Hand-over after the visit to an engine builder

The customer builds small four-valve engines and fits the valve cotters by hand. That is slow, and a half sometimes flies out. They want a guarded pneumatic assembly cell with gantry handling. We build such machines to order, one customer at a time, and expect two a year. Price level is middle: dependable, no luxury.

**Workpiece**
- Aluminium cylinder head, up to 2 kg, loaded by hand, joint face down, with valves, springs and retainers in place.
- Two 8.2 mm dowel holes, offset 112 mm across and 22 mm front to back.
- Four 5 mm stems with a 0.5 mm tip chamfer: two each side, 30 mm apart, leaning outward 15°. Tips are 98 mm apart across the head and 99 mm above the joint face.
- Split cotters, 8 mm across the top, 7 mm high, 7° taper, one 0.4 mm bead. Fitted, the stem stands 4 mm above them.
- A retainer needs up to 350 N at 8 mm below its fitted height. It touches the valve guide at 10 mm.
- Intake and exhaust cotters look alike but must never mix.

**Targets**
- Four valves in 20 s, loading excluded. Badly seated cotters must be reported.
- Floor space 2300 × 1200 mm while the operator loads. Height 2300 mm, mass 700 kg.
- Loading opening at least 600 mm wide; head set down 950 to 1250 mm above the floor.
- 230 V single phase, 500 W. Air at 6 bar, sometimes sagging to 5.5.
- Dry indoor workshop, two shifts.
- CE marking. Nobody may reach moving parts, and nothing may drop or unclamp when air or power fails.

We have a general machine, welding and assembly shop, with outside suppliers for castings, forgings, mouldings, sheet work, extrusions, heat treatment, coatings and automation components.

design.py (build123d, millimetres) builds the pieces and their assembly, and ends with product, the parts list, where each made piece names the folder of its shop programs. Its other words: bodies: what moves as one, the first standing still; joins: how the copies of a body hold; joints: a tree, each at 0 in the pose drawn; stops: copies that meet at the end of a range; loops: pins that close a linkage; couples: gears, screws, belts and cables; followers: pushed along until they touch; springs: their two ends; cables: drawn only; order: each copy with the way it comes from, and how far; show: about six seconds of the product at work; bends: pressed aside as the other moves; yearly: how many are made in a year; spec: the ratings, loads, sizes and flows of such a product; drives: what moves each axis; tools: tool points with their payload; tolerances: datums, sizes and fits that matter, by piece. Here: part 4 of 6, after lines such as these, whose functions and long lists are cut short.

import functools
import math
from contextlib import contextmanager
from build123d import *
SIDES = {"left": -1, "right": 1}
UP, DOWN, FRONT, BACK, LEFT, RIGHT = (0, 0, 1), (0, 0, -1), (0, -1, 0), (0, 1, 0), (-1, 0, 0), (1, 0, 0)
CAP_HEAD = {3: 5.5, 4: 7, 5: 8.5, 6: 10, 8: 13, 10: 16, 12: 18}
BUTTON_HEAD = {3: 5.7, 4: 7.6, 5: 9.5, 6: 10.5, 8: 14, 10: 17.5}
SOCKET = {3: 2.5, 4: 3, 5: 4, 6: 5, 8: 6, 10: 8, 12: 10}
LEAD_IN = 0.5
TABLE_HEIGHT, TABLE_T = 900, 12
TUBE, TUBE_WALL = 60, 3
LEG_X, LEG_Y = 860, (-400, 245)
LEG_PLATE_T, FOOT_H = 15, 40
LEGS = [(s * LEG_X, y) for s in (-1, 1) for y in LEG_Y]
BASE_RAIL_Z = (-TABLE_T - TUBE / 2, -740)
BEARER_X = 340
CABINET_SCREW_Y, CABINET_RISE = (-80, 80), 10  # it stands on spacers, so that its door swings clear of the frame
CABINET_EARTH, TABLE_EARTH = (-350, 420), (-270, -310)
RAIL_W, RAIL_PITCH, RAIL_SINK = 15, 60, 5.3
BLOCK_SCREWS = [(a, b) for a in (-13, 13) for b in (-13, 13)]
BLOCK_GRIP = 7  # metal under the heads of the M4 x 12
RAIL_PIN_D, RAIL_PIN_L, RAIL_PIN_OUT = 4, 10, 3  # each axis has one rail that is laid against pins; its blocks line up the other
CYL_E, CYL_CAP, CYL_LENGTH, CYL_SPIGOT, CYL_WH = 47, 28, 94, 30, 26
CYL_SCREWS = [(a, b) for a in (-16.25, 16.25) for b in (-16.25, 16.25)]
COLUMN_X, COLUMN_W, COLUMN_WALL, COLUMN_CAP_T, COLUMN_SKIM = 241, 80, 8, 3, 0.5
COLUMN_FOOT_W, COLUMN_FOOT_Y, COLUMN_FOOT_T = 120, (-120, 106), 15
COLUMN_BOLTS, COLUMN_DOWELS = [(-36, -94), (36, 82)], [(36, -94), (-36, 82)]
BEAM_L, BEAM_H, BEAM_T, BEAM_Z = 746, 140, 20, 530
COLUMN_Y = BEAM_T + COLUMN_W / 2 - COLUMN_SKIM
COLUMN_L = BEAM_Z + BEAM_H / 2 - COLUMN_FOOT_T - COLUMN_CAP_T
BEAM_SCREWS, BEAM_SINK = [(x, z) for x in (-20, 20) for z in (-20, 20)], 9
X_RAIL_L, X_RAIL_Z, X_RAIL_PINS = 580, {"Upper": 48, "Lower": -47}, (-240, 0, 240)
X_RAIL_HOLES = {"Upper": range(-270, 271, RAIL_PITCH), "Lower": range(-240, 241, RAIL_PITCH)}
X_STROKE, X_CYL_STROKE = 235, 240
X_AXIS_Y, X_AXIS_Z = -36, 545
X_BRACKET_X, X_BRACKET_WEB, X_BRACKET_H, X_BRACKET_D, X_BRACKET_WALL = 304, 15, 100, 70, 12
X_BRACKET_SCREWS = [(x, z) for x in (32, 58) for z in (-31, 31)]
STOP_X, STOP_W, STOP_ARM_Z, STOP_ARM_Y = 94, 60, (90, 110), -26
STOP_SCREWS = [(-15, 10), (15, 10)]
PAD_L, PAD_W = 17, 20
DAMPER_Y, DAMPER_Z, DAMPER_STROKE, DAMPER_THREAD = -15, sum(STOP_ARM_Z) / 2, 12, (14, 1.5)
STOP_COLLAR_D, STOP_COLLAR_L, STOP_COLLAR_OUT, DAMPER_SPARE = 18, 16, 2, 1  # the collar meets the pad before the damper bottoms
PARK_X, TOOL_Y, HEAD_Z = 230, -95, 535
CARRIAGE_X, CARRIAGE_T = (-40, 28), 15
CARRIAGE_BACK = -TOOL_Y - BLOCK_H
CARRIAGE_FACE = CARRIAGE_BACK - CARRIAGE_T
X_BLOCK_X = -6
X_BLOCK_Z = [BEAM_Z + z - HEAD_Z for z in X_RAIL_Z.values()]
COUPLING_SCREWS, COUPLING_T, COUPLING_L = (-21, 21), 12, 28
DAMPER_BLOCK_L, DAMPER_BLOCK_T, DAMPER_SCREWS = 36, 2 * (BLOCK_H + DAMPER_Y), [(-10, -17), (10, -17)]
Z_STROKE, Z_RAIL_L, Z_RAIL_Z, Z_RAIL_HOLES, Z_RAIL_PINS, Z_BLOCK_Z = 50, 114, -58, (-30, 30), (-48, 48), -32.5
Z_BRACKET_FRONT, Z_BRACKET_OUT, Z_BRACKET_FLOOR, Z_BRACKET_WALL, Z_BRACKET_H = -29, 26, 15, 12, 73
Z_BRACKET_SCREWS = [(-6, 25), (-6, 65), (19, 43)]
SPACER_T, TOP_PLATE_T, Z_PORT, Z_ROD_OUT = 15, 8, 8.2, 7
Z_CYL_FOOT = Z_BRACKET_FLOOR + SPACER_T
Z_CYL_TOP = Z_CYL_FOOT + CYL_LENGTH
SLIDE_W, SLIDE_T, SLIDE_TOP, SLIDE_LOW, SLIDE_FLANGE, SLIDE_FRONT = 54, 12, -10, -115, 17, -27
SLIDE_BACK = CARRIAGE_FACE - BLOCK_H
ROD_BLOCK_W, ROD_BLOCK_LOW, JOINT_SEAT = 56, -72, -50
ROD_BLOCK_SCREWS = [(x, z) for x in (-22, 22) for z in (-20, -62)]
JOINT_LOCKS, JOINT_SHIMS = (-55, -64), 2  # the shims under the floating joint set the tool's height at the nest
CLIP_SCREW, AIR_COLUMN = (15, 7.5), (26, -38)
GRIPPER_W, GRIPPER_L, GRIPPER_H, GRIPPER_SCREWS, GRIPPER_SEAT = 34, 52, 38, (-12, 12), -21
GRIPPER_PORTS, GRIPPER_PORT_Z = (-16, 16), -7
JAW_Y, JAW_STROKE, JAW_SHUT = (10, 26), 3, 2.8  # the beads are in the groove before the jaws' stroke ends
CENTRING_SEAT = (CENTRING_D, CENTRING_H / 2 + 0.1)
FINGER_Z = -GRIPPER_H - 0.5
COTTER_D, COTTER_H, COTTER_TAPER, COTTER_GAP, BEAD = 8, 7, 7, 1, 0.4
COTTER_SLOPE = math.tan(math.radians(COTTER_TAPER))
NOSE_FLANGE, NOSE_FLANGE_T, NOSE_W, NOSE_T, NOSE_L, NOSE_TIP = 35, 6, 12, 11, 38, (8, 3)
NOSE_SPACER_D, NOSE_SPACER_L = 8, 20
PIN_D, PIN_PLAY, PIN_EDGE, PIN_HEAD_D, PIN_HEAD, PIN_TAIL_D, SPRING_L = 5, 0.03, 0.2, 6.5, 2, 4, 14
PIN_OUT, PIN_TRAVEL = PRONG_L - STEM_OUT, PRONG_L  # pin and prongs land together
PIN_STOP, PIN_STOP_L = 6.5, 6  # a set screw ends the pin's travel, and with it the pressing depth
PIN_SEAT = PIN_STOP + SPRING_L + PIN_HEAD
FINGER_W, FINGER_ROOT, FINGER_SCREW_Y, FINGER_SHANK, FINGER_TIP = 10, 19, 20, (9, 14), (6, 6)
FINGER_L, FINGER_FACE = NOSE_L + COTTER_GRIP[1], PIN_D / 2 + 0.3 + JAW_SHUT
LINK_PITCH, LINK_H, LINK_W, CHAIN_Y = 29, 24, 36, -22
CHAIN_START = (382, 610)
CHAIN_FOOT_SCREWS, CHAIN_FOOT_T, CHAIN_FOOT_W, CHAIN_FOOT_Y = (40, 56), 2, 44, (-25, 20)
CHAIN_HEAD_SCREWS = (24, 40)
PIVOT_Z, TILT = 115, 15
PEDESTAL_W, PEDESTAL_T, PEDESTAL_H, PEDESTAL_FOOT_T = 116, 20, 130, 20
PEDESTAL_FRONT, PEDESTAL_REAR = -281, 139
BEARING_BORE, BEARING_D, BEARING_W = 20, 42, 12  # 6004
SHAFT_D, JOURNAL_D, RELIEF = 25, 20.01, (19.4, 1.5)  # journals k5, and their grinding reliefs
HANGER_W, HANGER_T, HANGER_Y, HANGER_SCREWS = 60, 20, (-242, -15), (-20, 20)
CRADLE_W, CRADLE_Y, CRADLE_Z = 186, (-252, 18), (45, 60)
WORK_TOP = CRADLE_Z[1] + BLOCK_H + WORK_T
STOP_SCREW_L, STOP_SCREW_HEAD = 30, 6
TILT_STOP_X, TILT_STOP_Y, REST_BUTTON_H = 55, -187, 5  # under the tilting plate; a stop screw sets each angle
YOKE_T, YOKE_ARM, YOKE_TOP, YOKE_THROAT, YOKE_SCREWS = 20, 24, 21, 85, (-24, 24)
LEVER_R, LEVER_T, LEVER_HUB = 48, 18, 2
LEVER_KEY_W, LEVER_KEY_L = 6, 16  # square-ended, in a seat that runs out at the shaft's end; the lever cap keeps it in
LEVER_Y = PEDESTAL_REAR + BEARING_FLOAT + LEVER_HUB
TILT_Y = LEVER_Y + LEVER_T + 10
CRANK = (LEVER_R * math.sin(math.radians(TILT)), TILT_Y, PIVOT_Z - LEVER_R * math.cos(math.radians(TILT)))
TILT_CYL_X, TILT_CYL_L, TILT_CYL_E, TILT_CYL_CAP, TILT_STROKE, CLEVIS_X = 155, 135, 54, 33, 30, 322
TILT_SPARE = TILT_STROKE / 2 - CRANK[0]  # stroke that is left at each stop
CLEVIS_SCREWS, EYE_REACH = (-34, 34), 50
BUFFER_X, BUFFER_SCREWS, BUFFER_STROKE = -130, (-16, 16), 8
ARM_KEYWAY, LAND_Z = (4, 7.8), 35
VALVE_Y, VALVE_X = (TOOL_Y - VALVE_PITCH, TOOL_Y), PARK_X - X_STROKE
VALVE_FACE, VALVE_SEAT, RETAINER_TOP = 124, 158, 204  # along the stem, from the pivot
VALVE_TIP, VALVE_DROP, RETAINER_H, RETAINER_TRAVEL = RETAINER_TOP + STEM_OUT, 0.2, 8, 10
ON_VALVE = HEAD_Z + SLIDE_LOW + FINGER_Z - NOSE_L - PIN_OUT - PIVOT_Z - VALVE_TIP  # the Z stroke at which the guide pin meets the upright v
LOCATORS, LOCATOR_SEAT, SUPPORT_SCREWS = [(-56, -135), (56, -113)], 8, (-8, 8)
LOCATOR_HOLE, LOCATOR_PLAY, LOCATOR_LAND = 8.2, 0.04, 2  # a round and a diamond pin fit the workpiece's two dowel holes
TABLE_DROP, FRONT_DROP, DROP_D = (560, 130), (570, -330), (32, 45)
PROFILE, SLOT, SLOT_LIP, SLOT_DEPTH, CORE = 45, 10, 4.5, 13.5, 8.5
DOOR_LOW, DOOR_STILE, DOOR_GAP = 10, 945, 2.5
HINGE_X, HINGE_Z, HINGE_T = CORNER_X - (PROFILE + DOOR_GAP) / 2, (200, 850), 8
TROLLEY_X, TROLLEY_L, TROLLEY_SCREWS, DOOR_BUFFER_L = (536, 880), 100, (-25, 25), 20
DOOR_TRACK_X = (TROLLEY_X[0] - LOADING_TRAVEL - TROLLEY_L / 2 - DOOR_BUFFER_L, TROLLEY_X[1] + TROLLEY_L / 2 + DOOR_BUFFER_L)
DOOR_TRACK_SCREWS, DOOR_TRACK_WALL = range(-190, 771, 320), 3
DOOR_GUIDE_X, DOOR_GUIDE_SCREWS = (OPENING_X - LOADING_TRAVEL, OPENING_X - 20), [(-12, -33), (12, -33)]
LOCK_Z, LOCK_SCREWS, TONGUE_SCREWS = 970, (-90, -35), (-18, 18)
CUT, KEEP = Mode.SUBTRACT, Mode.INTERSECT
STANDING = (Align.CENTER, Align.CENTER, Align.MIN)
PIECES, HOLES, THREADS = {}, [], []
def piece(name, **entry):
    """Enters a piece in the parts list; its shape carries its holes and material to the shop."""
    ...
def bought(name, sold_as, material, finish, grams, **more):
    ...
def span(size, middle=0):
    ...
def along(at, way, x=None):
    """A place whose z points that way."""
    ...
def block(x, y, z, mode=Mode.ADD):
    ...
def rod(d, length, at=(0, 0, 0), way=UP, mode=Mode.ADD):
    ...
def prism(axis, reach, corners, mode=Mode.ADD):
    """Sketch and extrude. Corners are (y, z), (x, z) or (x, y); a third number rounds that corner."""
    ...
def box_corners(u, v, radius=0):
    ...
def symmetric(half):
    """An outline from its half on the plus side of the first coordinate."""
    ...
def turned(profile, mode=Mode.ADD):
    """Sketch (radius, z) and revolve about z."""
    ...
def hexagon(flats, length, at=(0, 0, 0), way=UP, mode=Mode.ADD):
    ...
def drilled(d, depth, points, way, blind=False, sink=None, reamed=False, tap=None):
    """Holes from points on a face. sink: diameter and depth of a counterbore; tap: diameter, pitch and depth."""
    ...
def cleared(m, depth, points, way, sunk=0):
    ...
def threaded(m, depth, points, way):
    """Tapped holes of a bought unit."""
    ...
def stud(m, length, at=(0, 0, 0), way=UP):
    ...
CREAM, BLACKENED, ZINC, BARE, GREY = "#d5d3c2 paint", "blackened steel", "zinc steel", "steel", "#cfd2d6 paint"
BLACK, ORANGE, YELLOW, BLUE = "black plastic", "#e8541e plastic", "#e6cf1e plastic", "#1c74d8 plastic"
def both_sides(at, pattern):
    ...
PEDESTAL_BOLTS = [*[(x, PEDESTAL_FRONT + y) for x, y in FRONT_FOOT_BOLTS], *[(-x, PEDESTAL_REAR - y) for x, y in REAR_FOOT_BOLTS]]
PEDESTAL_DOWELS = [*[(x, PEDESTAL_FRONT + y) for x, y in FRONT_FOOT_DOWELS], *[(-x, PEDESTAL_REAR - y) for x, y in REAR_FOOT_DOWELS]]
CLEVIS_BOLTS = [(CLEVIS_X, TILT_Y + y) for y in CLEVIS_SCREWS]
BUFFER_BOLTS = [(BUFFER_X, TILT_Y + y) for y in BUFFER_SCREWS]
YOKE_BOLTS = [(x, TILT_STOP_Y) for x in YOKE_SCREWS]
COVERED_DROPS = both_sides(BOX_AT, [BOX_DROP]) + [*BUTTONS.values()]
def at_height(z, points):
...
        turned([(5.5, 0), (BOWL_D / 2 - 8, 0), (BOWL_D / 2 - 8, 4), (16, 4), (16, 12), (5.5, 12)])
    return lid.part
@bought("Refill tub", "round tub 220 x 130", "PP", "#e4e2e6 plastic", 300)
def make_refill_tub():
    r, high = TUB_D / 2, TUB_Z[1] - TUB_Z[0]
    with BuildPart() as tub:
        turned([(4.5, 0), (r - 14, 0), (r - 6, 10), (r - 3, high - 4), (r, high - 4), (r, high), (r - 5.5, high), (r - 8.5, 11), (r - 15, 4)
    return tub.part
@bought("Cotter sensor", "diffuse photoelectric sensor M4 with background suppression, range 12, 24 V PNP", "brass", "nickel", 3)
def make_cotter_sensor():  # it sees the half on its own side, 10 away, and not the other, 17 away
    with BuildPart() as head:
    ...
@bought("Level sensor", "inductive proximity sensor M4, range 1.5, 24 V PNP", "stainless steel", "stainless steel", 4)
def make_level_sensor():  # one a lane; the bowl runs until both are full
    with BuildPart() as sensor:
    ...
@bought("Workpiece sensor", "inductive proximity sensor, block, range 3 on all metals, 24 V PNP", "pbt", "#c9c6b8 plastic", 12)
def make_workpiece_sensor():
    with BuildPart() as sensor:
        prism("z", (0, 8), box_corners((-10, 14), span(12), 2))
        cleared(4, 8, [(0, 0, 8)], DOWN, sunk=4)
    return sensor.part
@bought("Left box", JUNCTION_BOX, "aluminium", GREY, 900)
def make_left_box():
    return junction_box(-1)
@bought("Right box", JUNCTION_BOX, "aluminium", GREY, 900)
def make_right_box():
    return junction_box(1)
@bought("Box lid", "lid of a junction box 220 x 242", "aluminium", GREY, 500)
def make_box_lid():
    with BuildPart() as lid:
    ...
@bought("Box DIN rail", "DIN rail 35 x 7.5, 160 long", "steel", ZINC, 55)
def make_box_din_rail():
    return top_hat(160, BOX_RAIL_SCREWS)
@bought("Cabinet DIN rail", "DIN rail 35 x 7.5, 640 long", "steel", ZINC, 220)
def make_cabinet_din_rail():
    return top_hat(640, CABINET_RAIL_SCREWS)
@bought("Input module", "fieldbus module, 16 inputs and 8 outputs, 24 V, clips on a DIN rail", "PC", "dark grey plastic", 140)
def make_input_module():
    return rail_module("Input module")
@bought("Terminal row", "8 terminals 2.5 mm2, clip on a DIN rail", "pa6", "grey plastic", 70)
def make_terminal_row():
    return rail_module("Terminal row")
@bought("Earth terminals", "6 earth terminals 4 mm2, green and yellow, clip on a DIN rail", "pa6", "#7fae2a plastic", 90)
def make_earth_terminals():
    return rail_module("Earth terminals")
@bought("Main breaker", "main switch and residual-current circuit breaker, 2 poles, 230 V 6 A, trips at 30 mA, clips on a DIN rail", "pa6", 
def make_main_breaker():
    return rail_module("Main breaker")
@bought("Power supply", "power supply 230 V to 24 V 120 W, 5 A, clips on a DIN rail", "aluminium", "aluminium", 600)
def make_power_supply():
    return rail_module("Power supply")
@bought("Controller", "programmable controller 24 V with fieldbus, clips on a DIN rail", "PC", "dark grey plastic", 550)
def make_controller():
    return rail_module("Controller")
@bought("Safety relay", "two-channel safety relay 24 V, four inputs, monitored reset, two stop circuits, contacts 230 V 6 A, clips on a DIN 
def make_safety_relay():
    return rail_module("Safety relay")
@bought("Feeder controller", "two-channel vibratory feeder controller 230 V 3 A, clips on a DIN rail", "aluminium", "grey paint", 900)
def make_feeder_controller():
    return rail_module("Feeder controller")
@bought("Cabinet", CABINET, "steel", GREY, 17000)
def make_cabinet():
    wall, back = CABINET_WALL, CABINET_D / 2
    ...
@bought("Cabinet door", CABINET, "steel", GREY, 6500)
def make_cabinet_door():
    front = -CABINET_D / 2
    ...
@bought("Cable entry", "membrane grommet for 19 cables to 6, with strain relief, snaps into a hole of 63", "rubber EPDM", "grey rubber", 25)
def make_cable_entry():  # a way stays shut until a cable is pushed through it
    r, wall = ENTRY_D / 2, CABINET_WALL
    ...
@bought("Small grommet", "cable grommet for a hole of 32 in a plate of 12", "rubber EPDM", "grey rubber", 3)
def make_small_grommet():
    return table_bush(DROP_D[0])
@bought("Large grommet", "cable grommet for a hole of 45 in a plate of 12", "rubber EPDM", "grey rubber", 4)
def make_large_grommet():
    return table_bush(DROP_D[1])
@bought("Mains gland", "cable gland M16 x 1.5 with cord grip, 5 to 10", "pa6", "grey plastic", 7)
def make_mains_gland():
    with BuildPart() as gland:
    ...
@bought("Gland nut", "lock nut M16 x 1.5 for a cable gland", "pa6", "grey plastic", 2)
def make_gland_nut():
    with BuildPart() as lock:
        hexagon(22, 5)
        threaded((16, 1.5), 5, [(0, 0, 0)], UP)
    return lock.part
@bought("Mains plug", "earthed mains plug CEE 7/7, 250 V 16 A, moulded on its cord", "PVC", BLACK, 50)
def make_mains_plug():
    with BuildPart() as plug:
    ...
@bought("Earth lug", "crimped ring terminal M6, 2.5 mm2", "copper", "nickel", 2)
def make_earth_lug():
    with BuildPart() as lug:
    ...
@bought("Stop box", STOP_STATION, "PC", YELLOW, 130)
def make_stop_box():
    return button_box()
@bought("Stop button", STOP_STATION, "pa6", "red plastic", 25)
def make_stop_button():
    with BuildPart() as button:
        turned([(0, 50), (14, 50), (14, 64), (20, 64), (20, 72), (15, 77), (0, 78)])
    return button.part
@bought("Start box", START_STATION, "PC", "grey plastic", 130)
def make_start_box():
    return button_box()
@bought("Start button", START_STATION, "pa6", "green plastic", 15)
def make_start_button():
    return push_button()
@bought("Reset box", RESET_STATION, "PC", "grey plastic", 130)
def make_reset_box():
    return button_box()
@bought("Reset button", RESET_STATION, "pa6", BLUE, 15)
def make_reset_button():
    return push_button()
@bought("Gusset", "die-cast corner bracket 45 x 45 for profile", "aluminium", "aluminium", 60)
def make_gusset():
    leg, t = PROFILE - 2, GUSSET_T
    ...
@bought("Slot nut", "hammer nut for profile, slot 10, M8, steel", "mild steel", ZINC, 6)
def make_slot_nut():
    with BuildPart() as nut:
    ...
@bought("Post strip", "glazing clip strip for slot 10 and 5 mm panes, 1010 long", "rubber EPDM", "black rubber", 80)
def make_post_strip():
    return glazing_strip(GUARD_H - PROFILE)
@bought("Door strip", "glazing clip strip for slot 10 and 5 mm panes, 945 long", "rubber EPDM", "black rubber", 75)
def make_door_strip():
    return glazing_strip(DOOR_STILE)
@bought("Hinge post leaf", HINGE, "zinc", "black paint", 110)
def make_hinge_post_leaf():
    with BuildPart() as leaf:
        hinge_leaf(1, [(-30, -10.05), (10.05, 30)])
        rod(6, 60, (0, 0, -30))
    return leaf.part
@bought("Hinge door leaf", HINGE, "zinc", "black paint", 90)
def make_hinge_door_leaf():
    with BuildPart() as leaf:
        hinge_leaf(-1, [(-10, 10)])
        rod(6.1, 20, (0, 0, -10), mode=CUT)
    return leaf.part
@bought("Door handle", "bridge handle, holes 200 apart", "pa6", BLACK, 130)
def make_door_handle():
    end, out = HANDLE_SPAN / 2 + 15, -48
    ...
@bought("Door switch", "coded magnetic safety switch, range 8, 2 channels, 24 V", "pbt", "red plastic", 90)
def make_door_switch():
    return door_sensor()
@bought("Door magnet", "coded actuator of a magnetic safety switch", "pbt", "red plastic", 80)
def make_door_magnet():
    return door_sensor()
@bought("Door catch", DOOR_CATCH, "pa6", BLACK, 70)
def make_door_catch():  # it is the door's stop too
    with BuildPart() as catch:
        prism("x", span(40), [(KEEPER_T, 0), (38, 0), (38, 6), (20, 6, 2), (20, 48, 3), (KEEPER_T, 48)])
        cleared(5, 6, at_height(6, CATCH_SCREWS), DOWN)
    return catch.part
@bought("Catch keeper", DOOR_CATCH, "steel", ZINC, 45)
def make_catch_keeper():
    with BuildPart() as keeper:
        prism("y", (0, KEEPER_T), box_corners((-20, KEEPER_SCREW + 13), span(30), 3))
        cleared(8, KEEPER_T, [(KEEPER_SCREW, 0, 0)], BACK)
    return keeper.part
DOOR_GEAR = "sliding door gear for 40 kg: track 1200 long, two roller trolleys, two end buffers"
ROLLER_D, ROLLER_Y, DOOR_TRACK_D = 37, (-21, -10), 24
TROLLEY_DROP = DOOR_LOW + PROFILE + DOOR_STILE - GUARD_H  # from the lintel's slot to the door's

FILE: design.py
@bought("Door track", DOOR_GEAR, "aluminium", "anodised aluminium", 1180)
def make_door_track():
    with BuildPart() as track:
        block(DOOR_TRACK_X, (-DOOR_TRACK_D, 0), span(ROLLER_D + 2 * DOOR_TRACK_WALL))
        block(DOOR_TRACK_X, ROLLER_Y, span(ROLLER_D), CUT)
        block(DOOR_TRACK_X, (-DOOR_TRACK_D, -DOOR_TRACK_WALL), span(26), CUT)
        cleared(8, DOOR_TRACK_WALL, [(x, 0, 0) for x in DOOR_TRACK_SCREWS], FRONT)
    return track.part


@bought("Door trolley", DOOR_GEAR, "aluminium", "aluminium", 360)
def make_door_trolley():
    back = -DOOR_TRACK_D - 2
    with BuildPart() as trolley:
        prism("x", span(TROLLEY_L), [(back, 12), (back - 6, 12), (back - 6, TROLLEY_DROP - 15), (0, TROLLEY_DROP - 15), (0, TROLLEY_DROP + 15), (back, TROLLEY_DROP + 15, 4)])
        block(span(TROLLEY_L), (back, ROLLER_Y[1] - 1), span(20))
        for x in span(TROLLEY_L - ROLLER_D - 3):
            rod(ROLLER_D - 0.2, ROLLER_Y[1] - ROLLER_Y[0] - 0.2, (x, ROLLER_Y[0] + 0.1, 0), BACK)
        cleared(8, 6 - back, [(x, back - 6, TROLLEY_DROP) for x in TROLLEY_SCREWS], BACK, sunk=6 - back - HINGE_T)
    return trolley.part


@bought("Door buffer", DOOR_GEAR, "rubber NBR", "black rubber", 10)
def make_door_buffer():
    with BuildPart() as buffer:
        block(span(DOOR_BUFFER_L), ROLLER_Y, span(ROLLER_D))
    return buffer.part


@bought("Door guide", "floor guide for a sliding door of profile, slot 10", "pom", BLACK, 35)
def make_door_guide():  # its fin runs in the slot of the door's lowest bar
    fin = SLOT / 2 - 0.3
    with BuildPart() as guide:
        prism("z", (0, 6), box_corners(span(44), (-42, 10), 4))
        prism("z", (0, DOOR_LOW + 6), symmetric([(14, -fin), (22, -2), (22, 2), (14, fin)]))
        cleared(5, 6, at_height(6, DOOR_GUIDE_SCREWS), DOWN)
    return guide.part


@bought("Guard lock", "safety switch with guard locking, 1000 N, locked by spring, freed by 24 V, 2 channels", "pbt", "red plastic", 420)
def make_guard_lock():
    with BuildPart() as lock:
        prism("y", (-40, 0), box_corners(span(40), (-115, 30), 4))
        block((-6, 20), span(8, -20), span(20), CUT)
        cleared(8, 40, [(0, -40, z) for z in LOCK_SCREWS], BACK, sunk=40 - HINGE_T)
    return lock.part


@bought("Door tongue", "coded steel tongue on a foot, for a guard lock", "steel", ZINC, 130)
def make_door_tongue():
    with BuildPart() as tongue:
        prism("y", (-HINGE_T, 0), box_corners(span(30), span(56), 4))
        prism("z", span(16), [(0, 0), (0, -22, 4), (-50, -22), (-50, -18), (-10, -18, 2), (-10, 0)])
        cleared(8, HINGE_T, [(0, 0, z) for z in TONGUE_SCREWS], FRONT)
    return tongue.part


# ---------------------------------------------------------------- the workpiece
WORKPIECE = "cylinder head of a four-valve engine, with valves and springs (the customer's)"
CONE = [(COTTER_D / 2, RETAINER_TOP), (COTTER_D / 2 - COTTER_H * COTTER_SLOPE, RETAINER_TOP - COTTER_H)]
STEM_GROOVE = [(PIN_D / 2, RETAINER_TOP - 2.5), (PIN_D / 2 - BEAD, RETAINER_TOP - 2.5 + BEAD), (PIN_D / 2 - BEAD, RETAINER_TOP - 1 - BEAD), (PIN_D / 2, RETAINER_TOP - 1)]
VALVES = [Pos(0, 0, -WORK_TOP) * Rot(0, s * TILT, 0) * Pos(s * VALVE_X, y, 0) for s in (-1, 1) for y in VALVE_Y]


@bought("Cylinder head", WORKPIECE, "aluminium", "#d2d2d4 paint", 1500)
def make_cylinder_head():
    front, back, deck, cam = -196, -73, 46, 58
    with BuildPart() as head:
        prism("z", (0, 108), symmetric([(62, front, 9), (69, -128, 60), (66, back, 18)]))
        prism("x", span(160), [(front, 0), (back, 0), (back, 108), (-96, 101, 30), (-182, LAND_Z, 10), (front, LAND_Z)], KEEP)
        prism("z", (deck, 120), symmetric([(58, -166, 8), (63, -128, 55), (60.5, back - 5, 13)]), CUT)
        prism("z", (8, 120), box_corners(span(100), (front + 8, -156), 12), CUT)  # timing chain tunnel
        for y in ((-164, -146), (-80, -71)):  # cam towers
            prism("y", y, symmetric([(38, cam - 38, 34), (33, 117, 14)]))
        drilled(39, 96, [(0, -164, cam)], BACK, sink=(42, 2))
        drilled(12, 30, [(x, -164, cam + 40) for x in span(34)], BACK)
        drilled(5, 12, [(x, -164, cam + z) for x, z in ((-27, -6), (0, 27), (27, -6))], BACK)
        drilled(5, 12, [(x, front + 7, LAND_Z) for x in span(110)], DOWN)
        for s in (-1, 1):
            rod(18, 6, (s * 48, -146, deck))
            rod(9, deck + 6, (s * 48, -146, 0), mode=CUT)
            prism("y", (front - 8, front + 4), box_corners(span(30, s * 42), (0, 17 + 5 * s), 5))
        for y, z in ((-170, 24), (-110, 62)):
            rod(18, 12, (-62, y, z), LEFT)
        prism("x", (60, 74), box_corners((-146, -96), (16, 44), 12))  # exhaust flange and studs
        for y in (-137, -105):
            rod(7, 26, (70, y, 32), RIGHT)
        prism("z", (0, LAND_Z), box_corners((-52, -26), (back - 8, -44), 6))
        prism("z", (0, 30), box_corners(span(82), (VALVE_Y[0] - 15, VALVE_Y[1] + 15), 8), CUT)  # combustion chamber
        drilled(LOCATOR_HOLE, 12, at_height(0, LOCATORS), UP)
        with Locations(*[place * Pos(0, 0, VALVE_SEAT) for place in VALVES]):
            Cylinder(12, 12, align=(Align.CENTER, Align.CENTER, Align.MAX))
            Cylinder(5, RETAINER_TOP - RETAINER_H - RETAINER_TRAVEL - VALVE_SEAT, align=STANDING)  # valve guide
            Cylinder(2.55, 70, mode=CUT)
    return head.part


@bought("Engine valve", WORKPIECE, "steel", "#8a8072 paint", 22)
def make_engine_valve():
    with BuildPart() as valve:
        r = PIN_D / 2
        turned([(0, VALVE_FACE), (10, VALVE_FACE), (10, VALVE_FACE + 1.5), (r, VALVE_FACE + 6), *STEM_GROOVE, (r, VALVE_TIP - 0.5), (r - 0.5, VALVE_TIP), (0, VALVE_TIP)])
    return valve.part


@bought("Engine retainer", WORKPIECE, "steel", "#8a8072 paint", 11)
def make_engine_retainer():
    low, rim = RETAINER_TOP - RETAINER_H, RETAINER_TOP - 3
    with BuildPart() as retainer:
        turned([*CONE, (CONE[1][0], low), (7, low), (7, rim), (11, rim), (11, RETAINER_TOP)])
    return retainer.part


@bought("Engine cotter", WORKPIECE, "steel", BARE, 0.5)
def make_engine_cotter():
    with BuildPart() as cotter:
        turned([*CONE, (PIN_D / 2, CONE[1][1]), *STEM_GROOVE, (PIN_D / 2, RETAINER_TOP)])
        block(span(2 * COTTER_D), (COTTER_GAP / 2, COTTER_D), (CONE[1][1], RETAINER_TOP), KEEP)
    return cotter.part


@bought("Engine valve spring", WORKPIECE, "spring steel", "#3a3632 paint", 22)
def make_engine_valve_spring():
    wire = 3
    high = RETAINER_TOP - 3 - VALVE_SEAT - wire
    with BuildPart() as spring:
        with BuildLine() as path:
            coil = Helix(high / 6, high, 8.8, center=(0, 0, VALVE_SEAT + wire / 2))
        with BuildSketch(Plane(origin=coil @ 0, z_dir=coil % 0)):
            Circle(wire / 2)
        sweep(path=path.line, is_frenet=True)
    return spring.part


# ---------------------------------------------------------------- standard parts
def cap_head(m):
    r = CAP_HEAD[m] / 2
    turned([(0, 0), (r, 0), (r, 0.9 * m), (0.9 * r, m), (0, m)])
    hexagon(SOCKET[m], 0.55 * m, (0, 0, m), DOWN, CUT)


@bought("Jack screw", "socket cap screw M8 x 45, threaded to the head", "steel", ZINC, 21)
def make_jack_screw():
    with BuildPart() as screw:
        stud(8, 45, way=DOWN)
        cap_head(8)
    return screw.part

@functools.cache
def make_screw(name):
    """Cap screw, Button screw, Hexagon bolt, Set screw or Stud, and its size."""
    kind, _, size = name.rpartition(" M")
    m, length = map(int, size.split("x"))
    standard = {"Cap screw": "ISO4762", "Button screw": "ISO7380", "Hexagon bolt": "ISO4017", "Set screw": "ISO4026", "Stud": "ROD"}[kind]
    PIECES[name] = {"bought": f"{standard} M{size}", "finish": ZINC}
    with BuildPart() as screw:
        rod(m, length, way=DOWN)
        if kind == "Cap screw":
            cap_head(m)
        elif kind == "Button screw":
            r, high = BUTTON_HEAD[m] / 2, 0.55 * m
            turned([(0, 0), (r, 0), (r, 0.15 * high), (0.8 * r, 0.62 * high), (0.45 * r, high), (0, high)])
            hexagon(0.6 * m, 0.6 * high, (0, 0, high), DOWN, CUT)
        elif kind == "Hexagon bolt":
            hexagon(1.6 * m, 0.64 * m)
        elif kind == "Set screw":
            hexagon(m / 2, m / 2, way=DOWN, mode=CUT)
    screw.part.label = name
    return screw.part


def nut(m, flats, high):
    with BuildPart() as part:
        hexagon(flats, high)
        rod(m, high, mode=CUT)
    return part.part


def ring(bore, outside, high):
    with BuildPart() as part:
        rod(outside, high)
        rod(bore, high, mode=CUT)
    return part.part


def parallel_key(width, high, length):
    with BuildPart() as key:
        with BuildSketch():
            SlotOverall(length, width, rotation=90)
        extrude(amount=high)
    return key.part


@piece("Nut M8", bought="ISO4032 M8")
def make_nut_m8():
    return nut(8, 13, 6.8)


@piece("Nut M10", bought="ISO4032 M10")
def make_nut_m10():
    return nut(10, 16, 8.4)


@piece("Nut M12", bought="ISO4032 M12")
def make_nut_m12():
    return nut(12, 18, 10.8)


@piece("X rod nut", bought="ISO4035 M10x1.25")
def make_x_rod_nut():
    return nut(10, 16, 5)


@piece("X damper nut", bought="ISO4035 M14x1.5")
def make_x_damper_nut():
    return nut(14, 21, 7)


@piece("Stop nut", bought="ISO4035 M10x1")
def make_stop_nut():
    return nut(10, 16, 5)


@piece("Shuttle rod nut", bought="ISO4035 M8")
def make_shuttle_rod_nut():
    return nut(8, 13, 4)


@piece("Tilt rod nut", bought="ISO4035 M12x1.25")
def make_tilt_rod_nut():
    return nut(12, 18, 6)


@piece("Tilt damper nut", bought="ISO4035 M20x1.5")
def make_tilt_damper_nut():
    return nut(20, 30, 10)


@piece("Washer M6", bought="ISO7089 M6")
def make_washer_m6():
    return ring(6.4, 12, 1.6)


@piece("Washer M10", bought="ISO7089 M10")
def make_washer_m10():
    return ring(10.5, 20, 2)


@piece("Bearing inner ring", bought="BEARING 6004")
def make_bearing_inner_ring():
    return ring(BEARING_BORE, 28.5, BEARING_W)


@piece("Bearing outer ring", bought="BEARING 6004")
def make_bearing_outer_ring():
    return ring(28.6, BEARING_D, BEARING_W)


@bought("Shim ring", "support washer DIN 988 S 20 x 28 x 2", "steel", BARE, 5)
def make_shim_ring():
    return ring(BEARING_BORE + 0.1, 28, LEVER_HUB)


@bought("Large washer M8", "large washer ISO 7093 M8", "steel", ZINC, 6)
def make_large_washer_m8():
    return ring(8.4, 24, 2)


@bought("Large washer M6", "large washer ISO 7093 M6", "steel", ZINC, 3)
def make_large_washer_m6():
    return ring(6.4, 18, 1.6)


@bought("Hanger key", "parallel key DIN6885 A 8 x 7 x 18", "steel", ZINC, 7)
def make_hanger_key():
    return parallel_key(8, 7, 18)


@bought("Lever key", "parallel key DIN6885 B 6 x 6 x 16", "steel", ZINC, 4)
def make_lever_key():
    with BuildPart() as key:
        block(span(LEVER_KEY_W), span(LEVER_KEY_L), (0, LEVER_KEY_W))
    return key.part


@piece("Dowel", bought="ISO2338 8x24")
def make_dowel():
    with BuildPart() as dowel:
        turned(bar_profile(8, 24, 0.6))
    return dowel.part


@piece("Rail pin", bought="ISO2338 4x10")
def make_rail_pin():
    with BuildPart() as pin:
        turned(bar_profile(RAIL_PIN_D, RAIL_PIN_L, 0.4))
    return pin.part


@bought("Cabinet spacer", "spacer sleeve 20 x 6.4 x 10, steel", "steel", ZINC, 22)
def make_cabinet_spacer():
    return ring(6.4, 20, CABINET_RISE)


def locating_pin():
    r = (LOCATOR_HOLE - LOCATOR_PLAY) / 2
    turned([(0, 0), (3.6, 0), (3.98, 0.4), (3.98, LOCATOR_SEAT), (r, LOCATOR_SEAT + LEAD_IN), (r, 14), (2.8, 18), (0, 18)])
    threaded(5, LOCATOR_SEAT - 1, [(0, 0, 0)], UP)


@bought("Locator", "locating pin 8 e8 x 18, round head ground to 8.16, tapered nose, inside thread M5, hardened", "steel", "ground steel", 5)
def make_locator():
    with BuildPart() as locator:
        locating_pin()
    return locator.part


@bought("Diamond locator", "locating pin 8 e8 x 18, diamond head ground to 8.16, tapered nose, inside thread M5, hardened", "steel", "ground steel", 5)
def make_diamond_locator():
    r, land = LOCATOR_HOLE / 2, LOCATOR_LAND / 2
    with BuildPart() as locator:
        locating_pin()
        for s in (-1, 1):
            prism("z", (LOCATOR_SEAT, 18), [(s * land, -r), (s * (r - 0.2), 0), (s * land, r), (s * 2 * r, r), (s * 2 * r, -r)], CUT)
    return locator.part


@bought("Rivet nut", "blind rivet nut M6, knurled, flush head, for a hole of 9", "steel", ZINC, 3)
def make_rivet_nut():
    with BuildPart() as insert:
        rod(9, 15, way=DOWN)
        threaded(6, 15, [(0, 0, 0)], DOWN)
    return insert.part


@bought("Levelling foot", "levelling foot M12 x 50, base 80, 500 kg", "steel", ZINC, 160)
def make_levelling_foot():
    with BuildPart() as foot:
        turned([(0, 0), (40, 0), (40, 5), (14, 16), (0, 16)])
        hexagon(19, 24)
        stud(12, 50, (0, 0, 24))
    return foot.part


# ================================================================ assembly
PLACES, BODIES, JOINS, JOINTS, DRIVES = {}, {"frame": []}, [], [], []
LOOPS, COUPLES, STOPS, FOLLOWERS, SPRINGS, TOOLS, CABLES = [], [], [], [], [], [], []
ORDER = []
BENCH = [ORDER]
PORTS = {}


class Site:
    """A frame of coordinates on one moving body."""

    def __init__(self, frame, body):
        self.frame, self.body = frame, body

    def at(self, place=Location(), body=None):
        return Site(self.frame * place, body or self.body)

    def point(self, p=(0, 0, 0)):
        return [round(v, 5) for v in (self.frame * Pos(*p)).position]

    def way(self, v):
        return [round(a, 7) for a in (self.frame * Pos(*v)).position - self.frame.position]

    def add(self, name, *places):
        new = []
        for place in places or [Location()]:
            PLACES.setdefault(name, []).append(self.frame * place)
            new.append(f"{name}-{len(PLACES[name])}")
        BODIES.setdefault(self.body, []).extend(new)
        return new

    def step(self, copies, come=UP, travel=60, **more):
        BENCH[-1].append({"put": copies, "from": self.way(come), "travel": travel, **more} if BENCH[-1] else {"put": copies})
        return copies

    def put(self, name, *places, come=UP, travel=60):
        """One step of the order; gives the copy's name, or all of them."""
        new = self.step(self.add(name, *places), come, travel)
        return new if len(new) > 1 else new[0]

    def screws(self, size, seats, way, kind="Cap screw", travel=0, onward=()):
        """Screws that point that way; onward: further moves of their way out, in the cell's frame."""
        out, travel = -Vector(way), travel or int(size.split("x")[1]) + 12
        copies = self.add(f"{kind} {size}", *[along(p, out) for p in seats])
        BENCH[-1].append({"put": copies, "path": [self.way(out * travel), *onward]} if onward else {"put": copies, "from": self.way(out), "travel": travel})

    def slot_nut(self, place):
        """A hammer nut under the face z = 0 of that place, whose slot runs along x."""
        nut = self.at(place)
        nut.step(nut.add("Slot nut"), UP, 15, turn={"at": nut.point(), "axis": nut.way(UP), "angle": 90})

    @contextmanager
    def group(self, name, come=UP, travel=100):
        """What is built on the bench and then goes in as one."""
        BENCH.append([])
        yield
        ORDER.append({"group": name, "steps": BENCH.pop()})
        self.step(["@" + name], come, travel)

    def joint(self, name, kind, moves, axis, reach=None, at=(0, 0, 0), **more):
        JOINTS.append({"name": name, "type": kind, "on": self.body, "moves": moves, "at": self.point(at), "axis": self.way(axis), **({"range": reach} if reach else {}), **more})
        return self.at(body=moves)


def join(how, first, *others):
    JOINS.extend([other, first, how] for other in others)


def drive(joint, by, rated, peak, speed):
    DRIVES.append({"joint": joint, "by": list(by), "rated": rated, "peak": peak, "speed": speed})


def flipped(s):
    return Rot(0, 0 if s > 0 else 180, 0)


def swung(s):
    return Rot(0, 0, 0 if s > 0 else 180)


CELL = Site(Pos(0, 0, TABLE_HEIGHT), "frame")
MOUTHS = {"Nickel elbow": along((ELBOW_REACH, 0, 14), RIGHT, FRONT), "Black elbow": along((ELBOW_REACH, 0, 19), RIGHT, FRONT),
          "Large elbow": along((ELBOW_REACH, 0, 14), RIGHT, FRONT), "Nickel knee": along((19, 0, 14), RIGHT, DOWN), "Black knee": along((19, 0, 22), RIGHT, DOWN),
          "Throttle": Pos(0, 0, THROTTLE_L), "Regulator": Pos(0, 0, REGULATOR_L), "Gauge body": Pos(0, 0, THROTTLE_L), "Union": Pos(0, 0, REDUCER_L), "Nipple": Pos(0, 0, NIPPLE_L),
          "Needle elbow": along((ELBOW_REACH, 0, 14), RIGHT, FRONT), "Coupler": Pos(0, 0, COUPLER_L)}
TRIM = {"Throttle": ["Throttle knob"], "Regulator": ["Regulator knob"], "Gauge body": ["Gauge dial", "Gauge hand"]}


def fittings(port, site, *names):
    """Air fittings, each pushed into the one before; a number turns the next about its stem. The last mouth is that port."""
    copies = []
    for name in names:
        if not isinstance(name, str):
            site = site.at(Rot(0, 0, name))
            continue
        unit = site.add(name) + site.add(f"{name} collar", MOUTHS[name]) + [site.add(trim)[0] for trim in TRIM.get(name, [])]
        site.step(unit, UP, 16)
        if copies:
            join("press", copies[-1], unit[0])  # the collet grips the stem
        if name == "Gauge body":
            join("press", *unit[-2:])
        copies.append(unit[0])
        site = site.at(MOUTHS[name] * Pos(0, 0, COLLAR_T))
    PORTS[port] = site
    return copies[0]


def rail_block(site, place, come):
    site.step(site.add("Rail block", place) + site.add("Rail block ends", place), come)


def rail_pins(site, plate, points, out):
    join("press", plate, *site.put("Rail pin", *[along(p, out) * Pos(0, 0, RAIL_PIN_OUT - RAIL_PIN_L) for p in points], come=out, travel=20))


def stop_screw(face, out):
    """A stop screw whose head stands so far off that face, with its lock nut."""
    face.put("Stop nut", travel=20)
    return face.put("Stop screw", Pos(0, 0, out), travel=STOP_SCREW_L + 10)


def switches(name, site, cylinder, side, heights, turn=0):
    slot = site.at(Rot(0, 0, turn) * Pos((side - 1) / 2, 0, 0))
    join("clamp", cylinder, *slot.step(slot.add("Cylinder switch", *[Pos(0, 0, z) for z in heights]), RIGHT, 8))
    PORTS[name] = [slot.at(along((0, 0, z), RIGHT)) for z in heights]


def build_base():
    low = FOOT_H - TABLE_HEIGHT
    legs = {}
    for x, y in LEGS:
        with CELL.group(f"leg {len(legs) + 1}"):
            legs[x, y] = CELL.put("Base leg", Pos(x, y, low + LEG_PLATE_T))
            join("weld", legs[x, y], CELL.put("Leg plate", Pos(x, y, low), come=DOWN), CELL.put("Leg plate", Pos(x, y, -TABLE_T - LEG_PLATE_T)))
    for z in BASE_RAIL_Z[::-1]:
        tubes = CELL.put("Base long tube", *[along((TUBE / 2 - LEG_X, y, z), RIGHT, FRONT) for y in LEG_Y], travel=80)
        for tube, y in zip(tubes, LEG_Y):
            join("weld", tube, legs[-LEG_X, y], legs[LEG_X, y])
        for s in (-1, 1):
            start = LEG_Y[1] - TUBE / 2
            join("weld", CELL.put("Base cross tube", along((s * LEG_X, start, z), FRONT, LEFT), travel=80), *[legs[s * LEG_X, y] for y in LEG_Y])
            name, across = ("Base cross tube", LEFT) if z == BASE_RAIL_Z[0] else ("Cabinet bearer", RIGHT)
            join("weld", CELL.put(name, along((s * BEARER_X, start, z), FRONT, across), travel=80), *tubes)
    CELL.put("Nut M12", *[along((x, y, low), DOWN) for x, y in LEGS], come=DOWN, travel=15)
    CELL.put("Levelling foot", *[Pos(x, y, -TABLE_HEIGHT) for x, y in LEGS], come=DOWN)
    CELL.put("Table")
    CELL.screws("M12x25", at_height(0, LEGS), DOWN)
    earth("table", CELL.at(along((*TABLE_EARTH, -TABLE_T), DOWN, BACK)))
    for name, drop in (("Small grommet", FRONT_DROP), ("Large grommet", TABLE_DROP)):
        join("snap", "Table-1", *CELL.put(name, *[Pos(x, y, 0) for x, y in both_sides((0, 0), [drop])]))
    join("snap", "Table-1", *CELL.put("Small grommet", *[along(at, DOWN) for at in at_height(-TABLE_T, COVERED_DROPS)], come=DOWN))


def dowels(points, depth=10):
    # The feet are lined up before these holes are reamed through foot and table; the pins are m6 in H7, with retaining compound
    join("press", "Table-1", *CELL.put("Dowel", *[Pos(x, y, -depth) for x, y in points], travel=35))


def build_portal():
    for side, s in SIDES.items():
        site = CELL.at(Pos(s * COLUMN_X, COLUMN_Y, 0))
        with site.group(f"column {side}"):
            foot = site.put(f"{side.title()} column foot")
            column = site.put("Column", Pos(0, 0, COLUMN_FOOT_T))
            join("weld", column, foot, site.put("Column cap", Pos(0, 0, COLUMN_FOOT_T + COLUMN_L)))
    bolts = both_sides((COLUMN_X, COLUMN_Y), COLUMN_BOLTS)
    CELL.put("Washer M10", *[Pos(x, y, COLUMN_FOOT_T) for x, y in bolts])
    CELL.screws("M10x30", at_height(COLUMN_FOOT_T + 2, bolts), DOWN, "Hexagon bolt")
    dowels(both_sides((COLUMN_X, COLUMN_Y), COLUMN_DOWELS))
    beam = CELL.at(Pos(0, 0, BEAM_Z))
    beam.put("Beam", come=FRONT)
    beam.screws("M8x20", at_depth(BEAM_SINK, both_sides((COLUMN_X, 0), BEAM_SCREWS)), BACK)
    rail_pins(beam, "Beam-1", BEAM_PINS, FRONT)
    for row, z in X_RAIL_Z.items():
        beam.put(f"{row} X rail", along((0, 0, z), FRONT, RIGHT), come=FRONT)
        beam.screws("M4x20", [(x, RAIL_SINK - RAIL_W, z) for x in X_RAIL_HOLES[row]], BACK)
    for s in SIDES.values():
        stop = beam.at(Pos(-s * STOP_X, 0, 0) * flipped(s))
        stop.put("Stop bracket", come=BACK)
        stop.screws("M10x35", at_depth(2 * BEAM_T, STOP_SCREWS), FRONT)
        pad = stop.at(Pos(STOP_W / 2, DAMPER_Y, DAMPER_Z))
        pad.put("Stop pad", come=RIGHT)
        pad.screws("M5x20", [(PAD_L - 6, y, 0) for y in (14, 28)], LEFT)


def build_gripper(side, s, slide):
    site = slide.at(Pos(0, 0, SLIDE_LOW) * swung(s))
    site.put("Centring sleeve", *[Pos(x, 0, -CENTRING_SEAT[1]) for x in GRIPPER_SCREWS], come=DOWN)
    body = site.add("Gripper")[0]
    jaws = [site.at(Rot(0, 0, 180 * k)).joint(f"jaw {side} {k + 1}", "slide", f"finger {side} {k + 1}", FRONT, [0, JAW_STROKE], (0, FINGER_SCREW_Y, 8 - GRIPPER_H)) for k in (0, 1)]
    unit = site.step([body] + [jaw.add("Gripper jaw")[0] for jaw in jaws], DOWN)
    drive(f"jaw {side} 1", unit[:2], 58, 68, 30)  # the piston's force, half of it at each jaw
    COUPLES.append({"follows": f"jaw {side} 2", "drive": f"jaw {side} 1", "ratio": 1, "between": [unit[2], unit[1]], "unit": True})
    site.put("Nose spacer", *[Pos(x, 0, GRIPPER_SEAT - NOSE_SPACER_L) for x in GRIPPER_SCREWS], come=DOWN)
    nose = site.at(Pos(0, 0, FINGER_Z))
    with nose.group(f"nose {side}", DOWN):
        nose.put("Press nose")
        seat = nose.at(Pos(0, 0, -PIN_SEAT))
        pin = seat.joint(f"guide pin {side}", "slide", f"pin {side}", UP, [0, PIN_TRAVEL], (0, 0, -5))
        guide = pin.put("Guide pin")
        spring = seat.put("Pin spring", Pos(0, 0, PIN_HEAD))
        SPRINGS.append({"copy": spring, "from": [seat.body, seat.point((0, 0, PIN_HEAD + SPRING_L))], "to": [pin.body, pin.point((0, 0, PIN_HEAD))]})
        STOPS.append({"joint": f"guide pin {side}", "at": PIN_TRAVEL, "between": [guide, nose.put(f"Set screw M8x{PIN_STOP_L}", Pos(0, 0, PIN_STOP_L - PIN_STOP))]})
    nose.screws("M4x55", [(x, 0, -NOSE_FLANGE_T) for x in GRIPPER_SCREWS], UP, travel=110)
    for jaw in jaws:
        jaw.put("Centring sleeve", Pos(0, FINGER_SCREW_Y, FINGER_Z - CENTRING_SEAT[1]), come=DOWN)
        finger = jaw.put("Finger", Pos(0, 0, FINGER_Z), come=DOWN)
        jaw.screws("M4x25", [(0, FINGER_SCREW_Y, FINGER_Z - FINGER_ROOT)], UP, travel=70)
    for k, y in enumerate(GRIPPER_PORTS):
        fittings(f"grip {side} {k}", site.at(along((GRIPPER_W / 2, s * y, GRIPPER_PORT_Z), RIGHT)), "Nipple")
    TOOLS.append({"on": finger, "at": site.point((0, 0, FINGER_Z - FINGER_L)), "payload_kg": 0.02})


def build_head(side, s):
    outward, inward = (s, 0, 0), (-s, 0, 0)
    head = CELL.at(Pos(s * PARK_X, TOOL_Y, HEAD_Z)).joint(f"x {side}", "slide", f"carriage {side}", inward, [0, X_STROKE], (s * X_BLOCK_X, -TOOL_Y - 10, X_BLOCK_Z[0]))
    slide = head.joint(f"z {side}", "slide", f"ram {side}", DOWN, [0, Z_STROKE], (0, CARRIAGE_FACE - 10, Z_BLOCK_Z))
    with head.group(f"head {side}", outward, 220):
        rail_pins(head, head.put(f"{side.title()} carriage plate"), z_rail_pins(s), FRONT)
        for z in X_BLOCK_Z:
            rail_block(head, along((s * X_BLOCK_X, -TOOL_Y, z), FRONT, RIGHT), BACK)
        head.screws("M4x12", at_depth(CARRIAGE_BACK - BLOCK_GRIP, x_block_screws(s)), BACK)

        holder = head.at(Pos(s * (CARRIAGE_X[0] + DAMPER_BLOCK_L / 2), DAMPER_Y - TOOL_Y, damper_height(s)) * flipped(s))
        holder.put("Damper holder", come=BACK)
        holder.screws("M6x25", at_depth(4, DAMPER_SCREWS), FRONT)
        stop = holder.at(along((-DAMPER_BLOCK_L / 2 - STOP_COLLAR_OUT, 0, 0), LEFT))
        nose = stop.at(Pos(0, 0, -DAMPER_SPARE))
        tip = nose.joint(f"damper {side}", "slide", f"plunger {side}", DOWN, [0, DAMPER_STROKE])
        _, plunger_copy = nose.step(nose.add("X damper") + tip.add("X damper plunger"), DOWN)
        holder.put("X damper nut", along((DAMPER_BLOCK_L / 2, 0, 0), RIGHT), come=RIGHT)
        pad = f"Stop pad-{1 + (s > 0)}"
        STOPS.append({"joint": f"x {side}", "at": X_STROKE, "between": [stop.put("Stop collar"), pad]})
        FOLLOWERS.append({"joint": f"damper {side}", "between": [plunger_copy, pad], "toward": -1})

        head.put("Z rail", along((0, CARRIAGE_FACE, Z_RAIL_Z), FRONT, UP), come=FRONT)
        head.screws("M4x20", [(0, CARRIAGE_FACE - RAIL_W + RAIL_SINK, Z_RAIL_Z + z) for z in Z_RAIL_HOLES], BACK)
        head.put(f"{side.title()} Z bracket", come=FRONT)
        head.screws("M6x25", [(s * x, CARRIAGE_FACE - Z_BRACKET_WALL, z) for x, z in Z_BRACKET_SCREWS], BACK)
        head.put("Cylinder spacer", Pos(0, 0, Z_BRACKET_FLOOR))
        foot = Pos(0, 0, Z_CYL_FOOT)
        cylinder = head.step(head.add("Z cylinder", foot) + slide.add("Z piston rod", foot))
        drive(f"z {side}", cylinder, 415, 483, 150)
        head.screws("M6x35", at_height(7, CYL_SCREWS), UP)
        slide.put("Z coupling", Pos(0, 0, JOINT_SEAT), come=DOWN)
        slide.put("Z shims", Pos(0, 0, JOINT_SEAT - JOINT_SHIMS), come=DOWN)
        with slide.group(f"slide {side}", DOWN, 130):
            slide.put("Z slide")
            rail_block(slide, along((0, CARRIAGE_FACE, Z_BLOCK_Z), FRONT, UP), BACK)
            slide.screws("M4x12", [(x, SLIDE_BACK - BLOCK_GRIP, Z_BLOCK_Z + z) for x, z in BLOCK_SCREWS], BACK)
            build_gripper(side, s, slide)
            slide.put("Rod housing", come=FRONT)
            slide.screws("M5x25", at_depth(SLIDE_BACK, ROD_BLOCK_SCREWS), FRONT)
        slide.put("Set screw M3x8", *[along((0, -12, z), FRONT) for z in JOINT_LOCKS], come=FRONT, travel=30)
        switches(f"z switches {side}", head.at(foot), cylinder[0], CYL_E, (30, CYL_LENGTH - 30), 90 - 90 * s)
        switches(f"press switch {side}", head.at(foot), cylinder[0], CYL_E, [(CYL_LENGTH + Z_STROKE) / 2 - ON_VALVE - PIN_TRAVEL], 90)  # in the rear slot
        head.put("Chain plate", Pos(0, 0, Z_CYL_TOP + TOP_PLATE_T / 2) * flipped(s))
        head.screws("M6x20", at_height(Z_CYL_TOP + TOP_PLATE_T, CYL_SCREWS), DOWN, "Button screw")
        coupling = head.at(along((s * CARRIAGE_X[1], X_AXIS_Y - TOOL_Y, X_AXIS_Z - HEAD_Z), outward, UP))
        coupling.put("X coupling")
        coupling.screws("M5x20", [(x, 0, COUPLING_T) for x in COUPLING_SCREWS], DOWN)

        lower, upper = [head.at(along((0, -CYL_E / 2, Z_CYL_FOOT + z), FRONT, UP)) for z in Z_PORTS]
        fittings(f"z {side} 0", lower.at(Rot(0, 0, -10 * s)), "Nickel elbow", "Throttle")
        clip = head.put("Tube clip", Pos(0, Z_BRACKET_FRONT, CLIP_SCREW[1]) * flipped(s), come=FRONT)
        head.screws("M3x10", [(s * CLIP_SCREW[0], Z_BRACKET_FRONT - 5, CLIP_SCREW[1])], BACK)
        column = head.at(Pos(s * AIR_COLUMN[0], AIR_COLUMN[1], 3))
        join("clamp", clip, fittings(f"regulator {side}", column, "Union", "Gauge body", 35 * s, "Regulator", 90 + 25 * s, "Black knee", "Coupler"))
        fittings(f"z {side} 1", upper, "Nickel elbow", 90 + 55 * s, "Nickel knee", 90 + 120 * s, "Throttle")
        PORTS[f"union {side}"] = column.at(Rot(180, 0, 0))
        connector = column.at(Pos(s * CONNECTOR_X, 0, 0))
        *_, socket = connector.step([connector.add(name)[0] for name in ("Sensor plug", "Sensor plug nut", "Sensor socket")], outward, 20)
        tie, = column.add("Cable tie", Pos(0, 0, TIE_Z) * swung(s))
        BENCH[-1].append({"put": [tie], "in_place": "tied"})
        for bound in (socket, f"Regulator-{1 + (s > 0)}"):
            join("tie", bound, tie)
        PORTS[f"plug {side}"], PORTS[f"socket {side}"] = (connector.at(along((0, 0, z), way)) for z, way in zip(CONNECTOR_Z, (DOWN, UP)))

    bracket = CELL.at(Pos(s * X_BRACKET_X, 0, X_AXIS_Z) * flipped(s))
    face = along((s * (X_BRACKET_X + X_BRACKET_WEB), X_AXIS_Y, X_AXIS_Z), inward, (0, 0, -s))
    barrel_site, rod_site = CELL.at(face), CELL.at(face, head.body)
    with CELL.group(f"x drive {side}", outward, 120):  # the rod is turned into its coupling on the way
        bracket.put("X bracket")
        cylinder = barrel_site.step(barrel_site.add("X cylinder") + rod_site.add("X piston rod") + barrel_site.add("X cushion screw", *[along(at, BACK) for at in X_CUSHIONS]), DOWN, 110)
        barrel_site.screws("M6x25", at_height(X_BRACKET_WEB, CYL_SCREWS), DOWN)
        rod_site.put("X rod nut", along((0, 0, X_BRACKET_X + X_BRACKET_WEB - PARK_X - CARRIAGE_X[1] - COUPLING_L), DOWN))
    bracket.screws("M6x25", at_depth(-X_BRACKET_WALL, X_BRACKET_SCREWS), BACK)
    drive(f"x {side}", cylinder[:2], 415, 483, 400)
    switches(f"x switches {side}", barrel_site, cylinder[0], CYL_E, (X_STROKE + CYL_LENGTH / 2 - X_CYL_L, 48 - X_CYL_L), 90 + 90 * s)
    near, far = [barrel_site.at(along((0, CYL_E / 2, z), BACK, x)) for z, x in zip(X_PORTS, (inward, UP))]
    fittings(f"x {side} 0", near, "Black elbow", "Throttle", 90 + 40 * s, "Black knee")
    fittings(f"x {side} 1", far, "Black elbow", "Throttle")
    return head, slide


def build_chain(side, s, head):
    seats = [(s * (X_BRACKET_X + x), CHAIN_Y) for x in CHAIN_FOOT_SCREWS]
    CELL.put("Chain foot", Pos((seats[0][0] + seats[1][0]) / 2, CHAIN_Y, CHAIN_FOOT_Z))
    pins = [(s * x, CHAIN_Y, z) for x, z in CHAIN_PINS]
    site, links, end = CELL, [], CELL.at(Pos(*pins[-1]) * swung(s), head.body)
    with CELL.group(f"chain {side}"):
        CELL.put("Chain anchor", Pos(*pins[0]) * swung(s))
        for k, (slope, bend) in enumerate(zip(CHAIN_SLOPES, chain_bends(0))):
            site = site.joint(f"chain {side} {k + 1}", "hinge", f"link {side} {k + 1}", (0, -s, 0), [-4 - bend, 40 - bend], pins[k], limp=True)
            links.append(site.at(Pos(*pins[k]) * swung(s) * Rot(0, -slope, 0)))
            links[-1].put("Chain link", come=RIGHT, travel=30)
        end.put("Chain driver", come=LEFT, travel=30)
        for y in (-1, 1):
            CELL.step([link.add("Chain pin", along((0, s * y * LINK_W / 2, 0), (0, s * y, 0)))[0] for link in links + [end]], (0, y, 0), 12)
    LOOPS.append({"between": [site.body, head.body], "at": end.point(), "axis": BACK})
    CELL.screws("M4x12", at_height(CHAIN_START[1] + CHAIN_END_FLOOR, seats), DOWN, "Button screw")
    head.screws("M4x20", [(s * x, CHAIN_Y - TOOL_Y, pins[-1][2] + CHAIN_END_FLOOR - HEAD_Z) for x in CHAIN_HEAD_SCREWS], DOWN, "Button screw")
    return links


def build_cradle():
    pivot = CELL.at(Pos(0, 0, PIVOT_Z))
    cradle = pivot.joint("tilt", "hinge", "cradle", BACK, [0, 2 * TILT], (0, PEDESTAL_FRONT + BEARING_W / 2, 0)).at(Rot(0, -TILT, 0))

    def pedestal(end, place, come):
        with pivot.group(f"{end.lower()} pedestal", come, 60):
            foot = pivot.put(f"{end} pedestal foot", place * Pos(0, 0, -PIVOT_Z))
            upright = pivot.put("Pedestal", place)
            join("weld", foot, upright)
        return upright

    CELL.put("Stop yoke", Pos(0, TILT_STOP_Y, 0))
    CELL.screws("M8x25", at_height(-TABLE_T, YOKE_BOLTS), UP)
    x, z = tilted(TILT_STOP_X, YOKE_TOP)
    for k, s in enumerate(SIDES.values()):
        screw = stop_screw(CELL.at(Pos(s * x, TILT_STOP_Y, z) * Rot(0, s * TILT, 0)), CRADLE_Z[0] - REST_BUTTON_H - STOP_SCREW_HEAD - YOKE_TOP)
        STOPS.append({"joint": "tilt", "at": 2 * TILT * k, "between": [f"Rest button-{k + 1}", screw]})
    front = pedestal("Front", Pos(0, PEDESTAL_FRONT, 0), UP)
    with cradle.group("shaft", BACK, 40):
        shaft = cradle.put("Tilt shaft", along((0, PEDESTAL_FRONT, 0), BACK, RIGHT))
        for (y, _, _, floor), name in zip(KEYS, ("Hanger key", "Hanger key", "Lever key")):
            if name == "Hanger key":
                join("press", shaft, cradle.put(name, Pos(0, PEDESTAL_FRONT + y, floor)))  # all keyseats are P9, drawn at the key's size
        for y, come in zip(HANGER_Y, (FRONT, BACK)):
            cradle.put("Hanger", Pos(0, y, 0), come=come, travel=200)
        cradle.screws("M6x10", [(0, y, 0.015 - SHAFT_D / 2 - 10) for y in HANGER_Y], UP, "Set screw")
    rear = pedestal("Rear", Pos(0, PEDESTAL_REAR, 0) * Rot(0, 0, 180), BACK)
    for y, come, housing in ((PEDESTAL_FRONT, FRONT, front), (PEDESTAL_FRONT + SHAFT_BODY[1], BACK, rear)):
        outer, inner = pivot.step(pivot.add("Bearing outer ring", along((0, y, 0), BACK)) + cradle.add("Bearing inner ring", along((0, y, 0), BACK)), come)
        join("press", housing, outer)  # a push fit in H7: the face plate holds the front ring, and the rear one may slide
        join("press", shaft, inner)
    CELL.screws("M8x30", at_height(PEDESTAL_FOOT_T, PEDESTAL_BOLTS), DOWN)
    dowels(PEDESTAL_DOWELS, depth=8)

    lever = cradle.at(Pos(0, LEVER_Y, 0))
    lever.put("Shim ring", along((0, 0, 0), FRONT), come=BACK)
    join("press", shaft, cradle.put("Lever key", Pos(0, PEDESTAL_FRONT + KEYS[-1][0], KEYS[-1][3])))
    lever.put("Tilt lever", come=BACK)
    crank = lever.at(along((0, LEVER_T, -LEVER_R), BACK))
    crank.put("Washer M10")
    clevis = CELL.at(Pos(CLEVIS_X, TILT_Y, 0))
    clevis.put("Clevis")
    CELL.screws("M8x25", at_height(15, CLEVIS_BOLTS), DOWN)
    nose = along((TILT_CYL_X, TILT_Y, CRANK[2]), LEFT, FRONT)
    body = CELL.joint("tilt cylinder pivot", "hinge", "tilt barrel", BACK, [-2, 2], (CLEVIS_X, TILT_Y, CRANK[2])).at(nose)
    piston = body.joint("tilt stroke", "slide", "tilt piston", UP, [-TILT_SPARE, TILT_STROKE - TILT_SPARE])
    with CELL.group("tilt drive"):
        unit = body.step(body.add("Tilt cylinder") + piston.add("Tilt piston rod") + body.add("Tilt cylinder caps"))
        piston.put("Tilt rod nut", along((0, 0, EYE_Z - EYE_REACH), DOWN))
        piston.step(piston.add("Rod eye", Pos(0, 0, EYE_Z)) + piston.at(body=cradle.body).add("Rod eye ball", Pos(0, 0, EYE_Z)))
        switches("tilt switches", body, unit[0], TILT_CYL_E, (-48, 48 - TILT_CYL_L), 180)
        for k, z in enumerate(TILT_PORTS):
            fittings(f"tilt {k}", body.at(along((0, TILT_CYL_E / 2, z), BACK, (0.25 * (k - 1), 0, -1))), "Large elbow")
    crank.put("Crank pin", Pos(0, 0, 2))
    lever.put("Lever cap", along((0, LEVER_T, 0), BACK), come=BACK)
    lever.screws("M6x16", [(0, LEVER_T + 4, 0)], FRONT)
    clevis.put("Clevis pin", along((0, -8.2, CRANK[2]), BACK), come=BACK)
    LOOPS.append({"between": [piston.body, cradle.body], "at": CELL.point(CRANK), "axis": BACK, "type": "ball"})
    drive("tilt", unit[:2], 29, 35, 45)  # 633 N in and 754 N out on the 48 mm lever; it holds the cradle against a stop screw

    CELL.put("Buffer stand", Pos(BUFFER_X, TILT_Y, 0))
    CELL.screws("M8x25", at_height(-TABLE_T, BUFFER_BOLTS), UP)
    buffer = CELL.at(along((BUFFER_NOSE, TILT_Y, CRANK[2]), RIGHT))
    tip = buffer.joint("tilt damper", "slide", "tilt plunger", DOWN, [0, BUFFER_STROKE])
    unit = buffer.step(buffer.add("Tilt damper") + tip.add("Tilt damper plunger"), DOWN, 130)
    CELL.put("Tilt damper nut", along((BUFFER_X - 10, TILT_Y, CRANK[2]), LEFT), come=LEFT, travel=90)
    FOLLOWERS.append({"joint": "tilt damper", "between": [unit[1], "Rod eye-1"], "toward": -1})
    return cradle
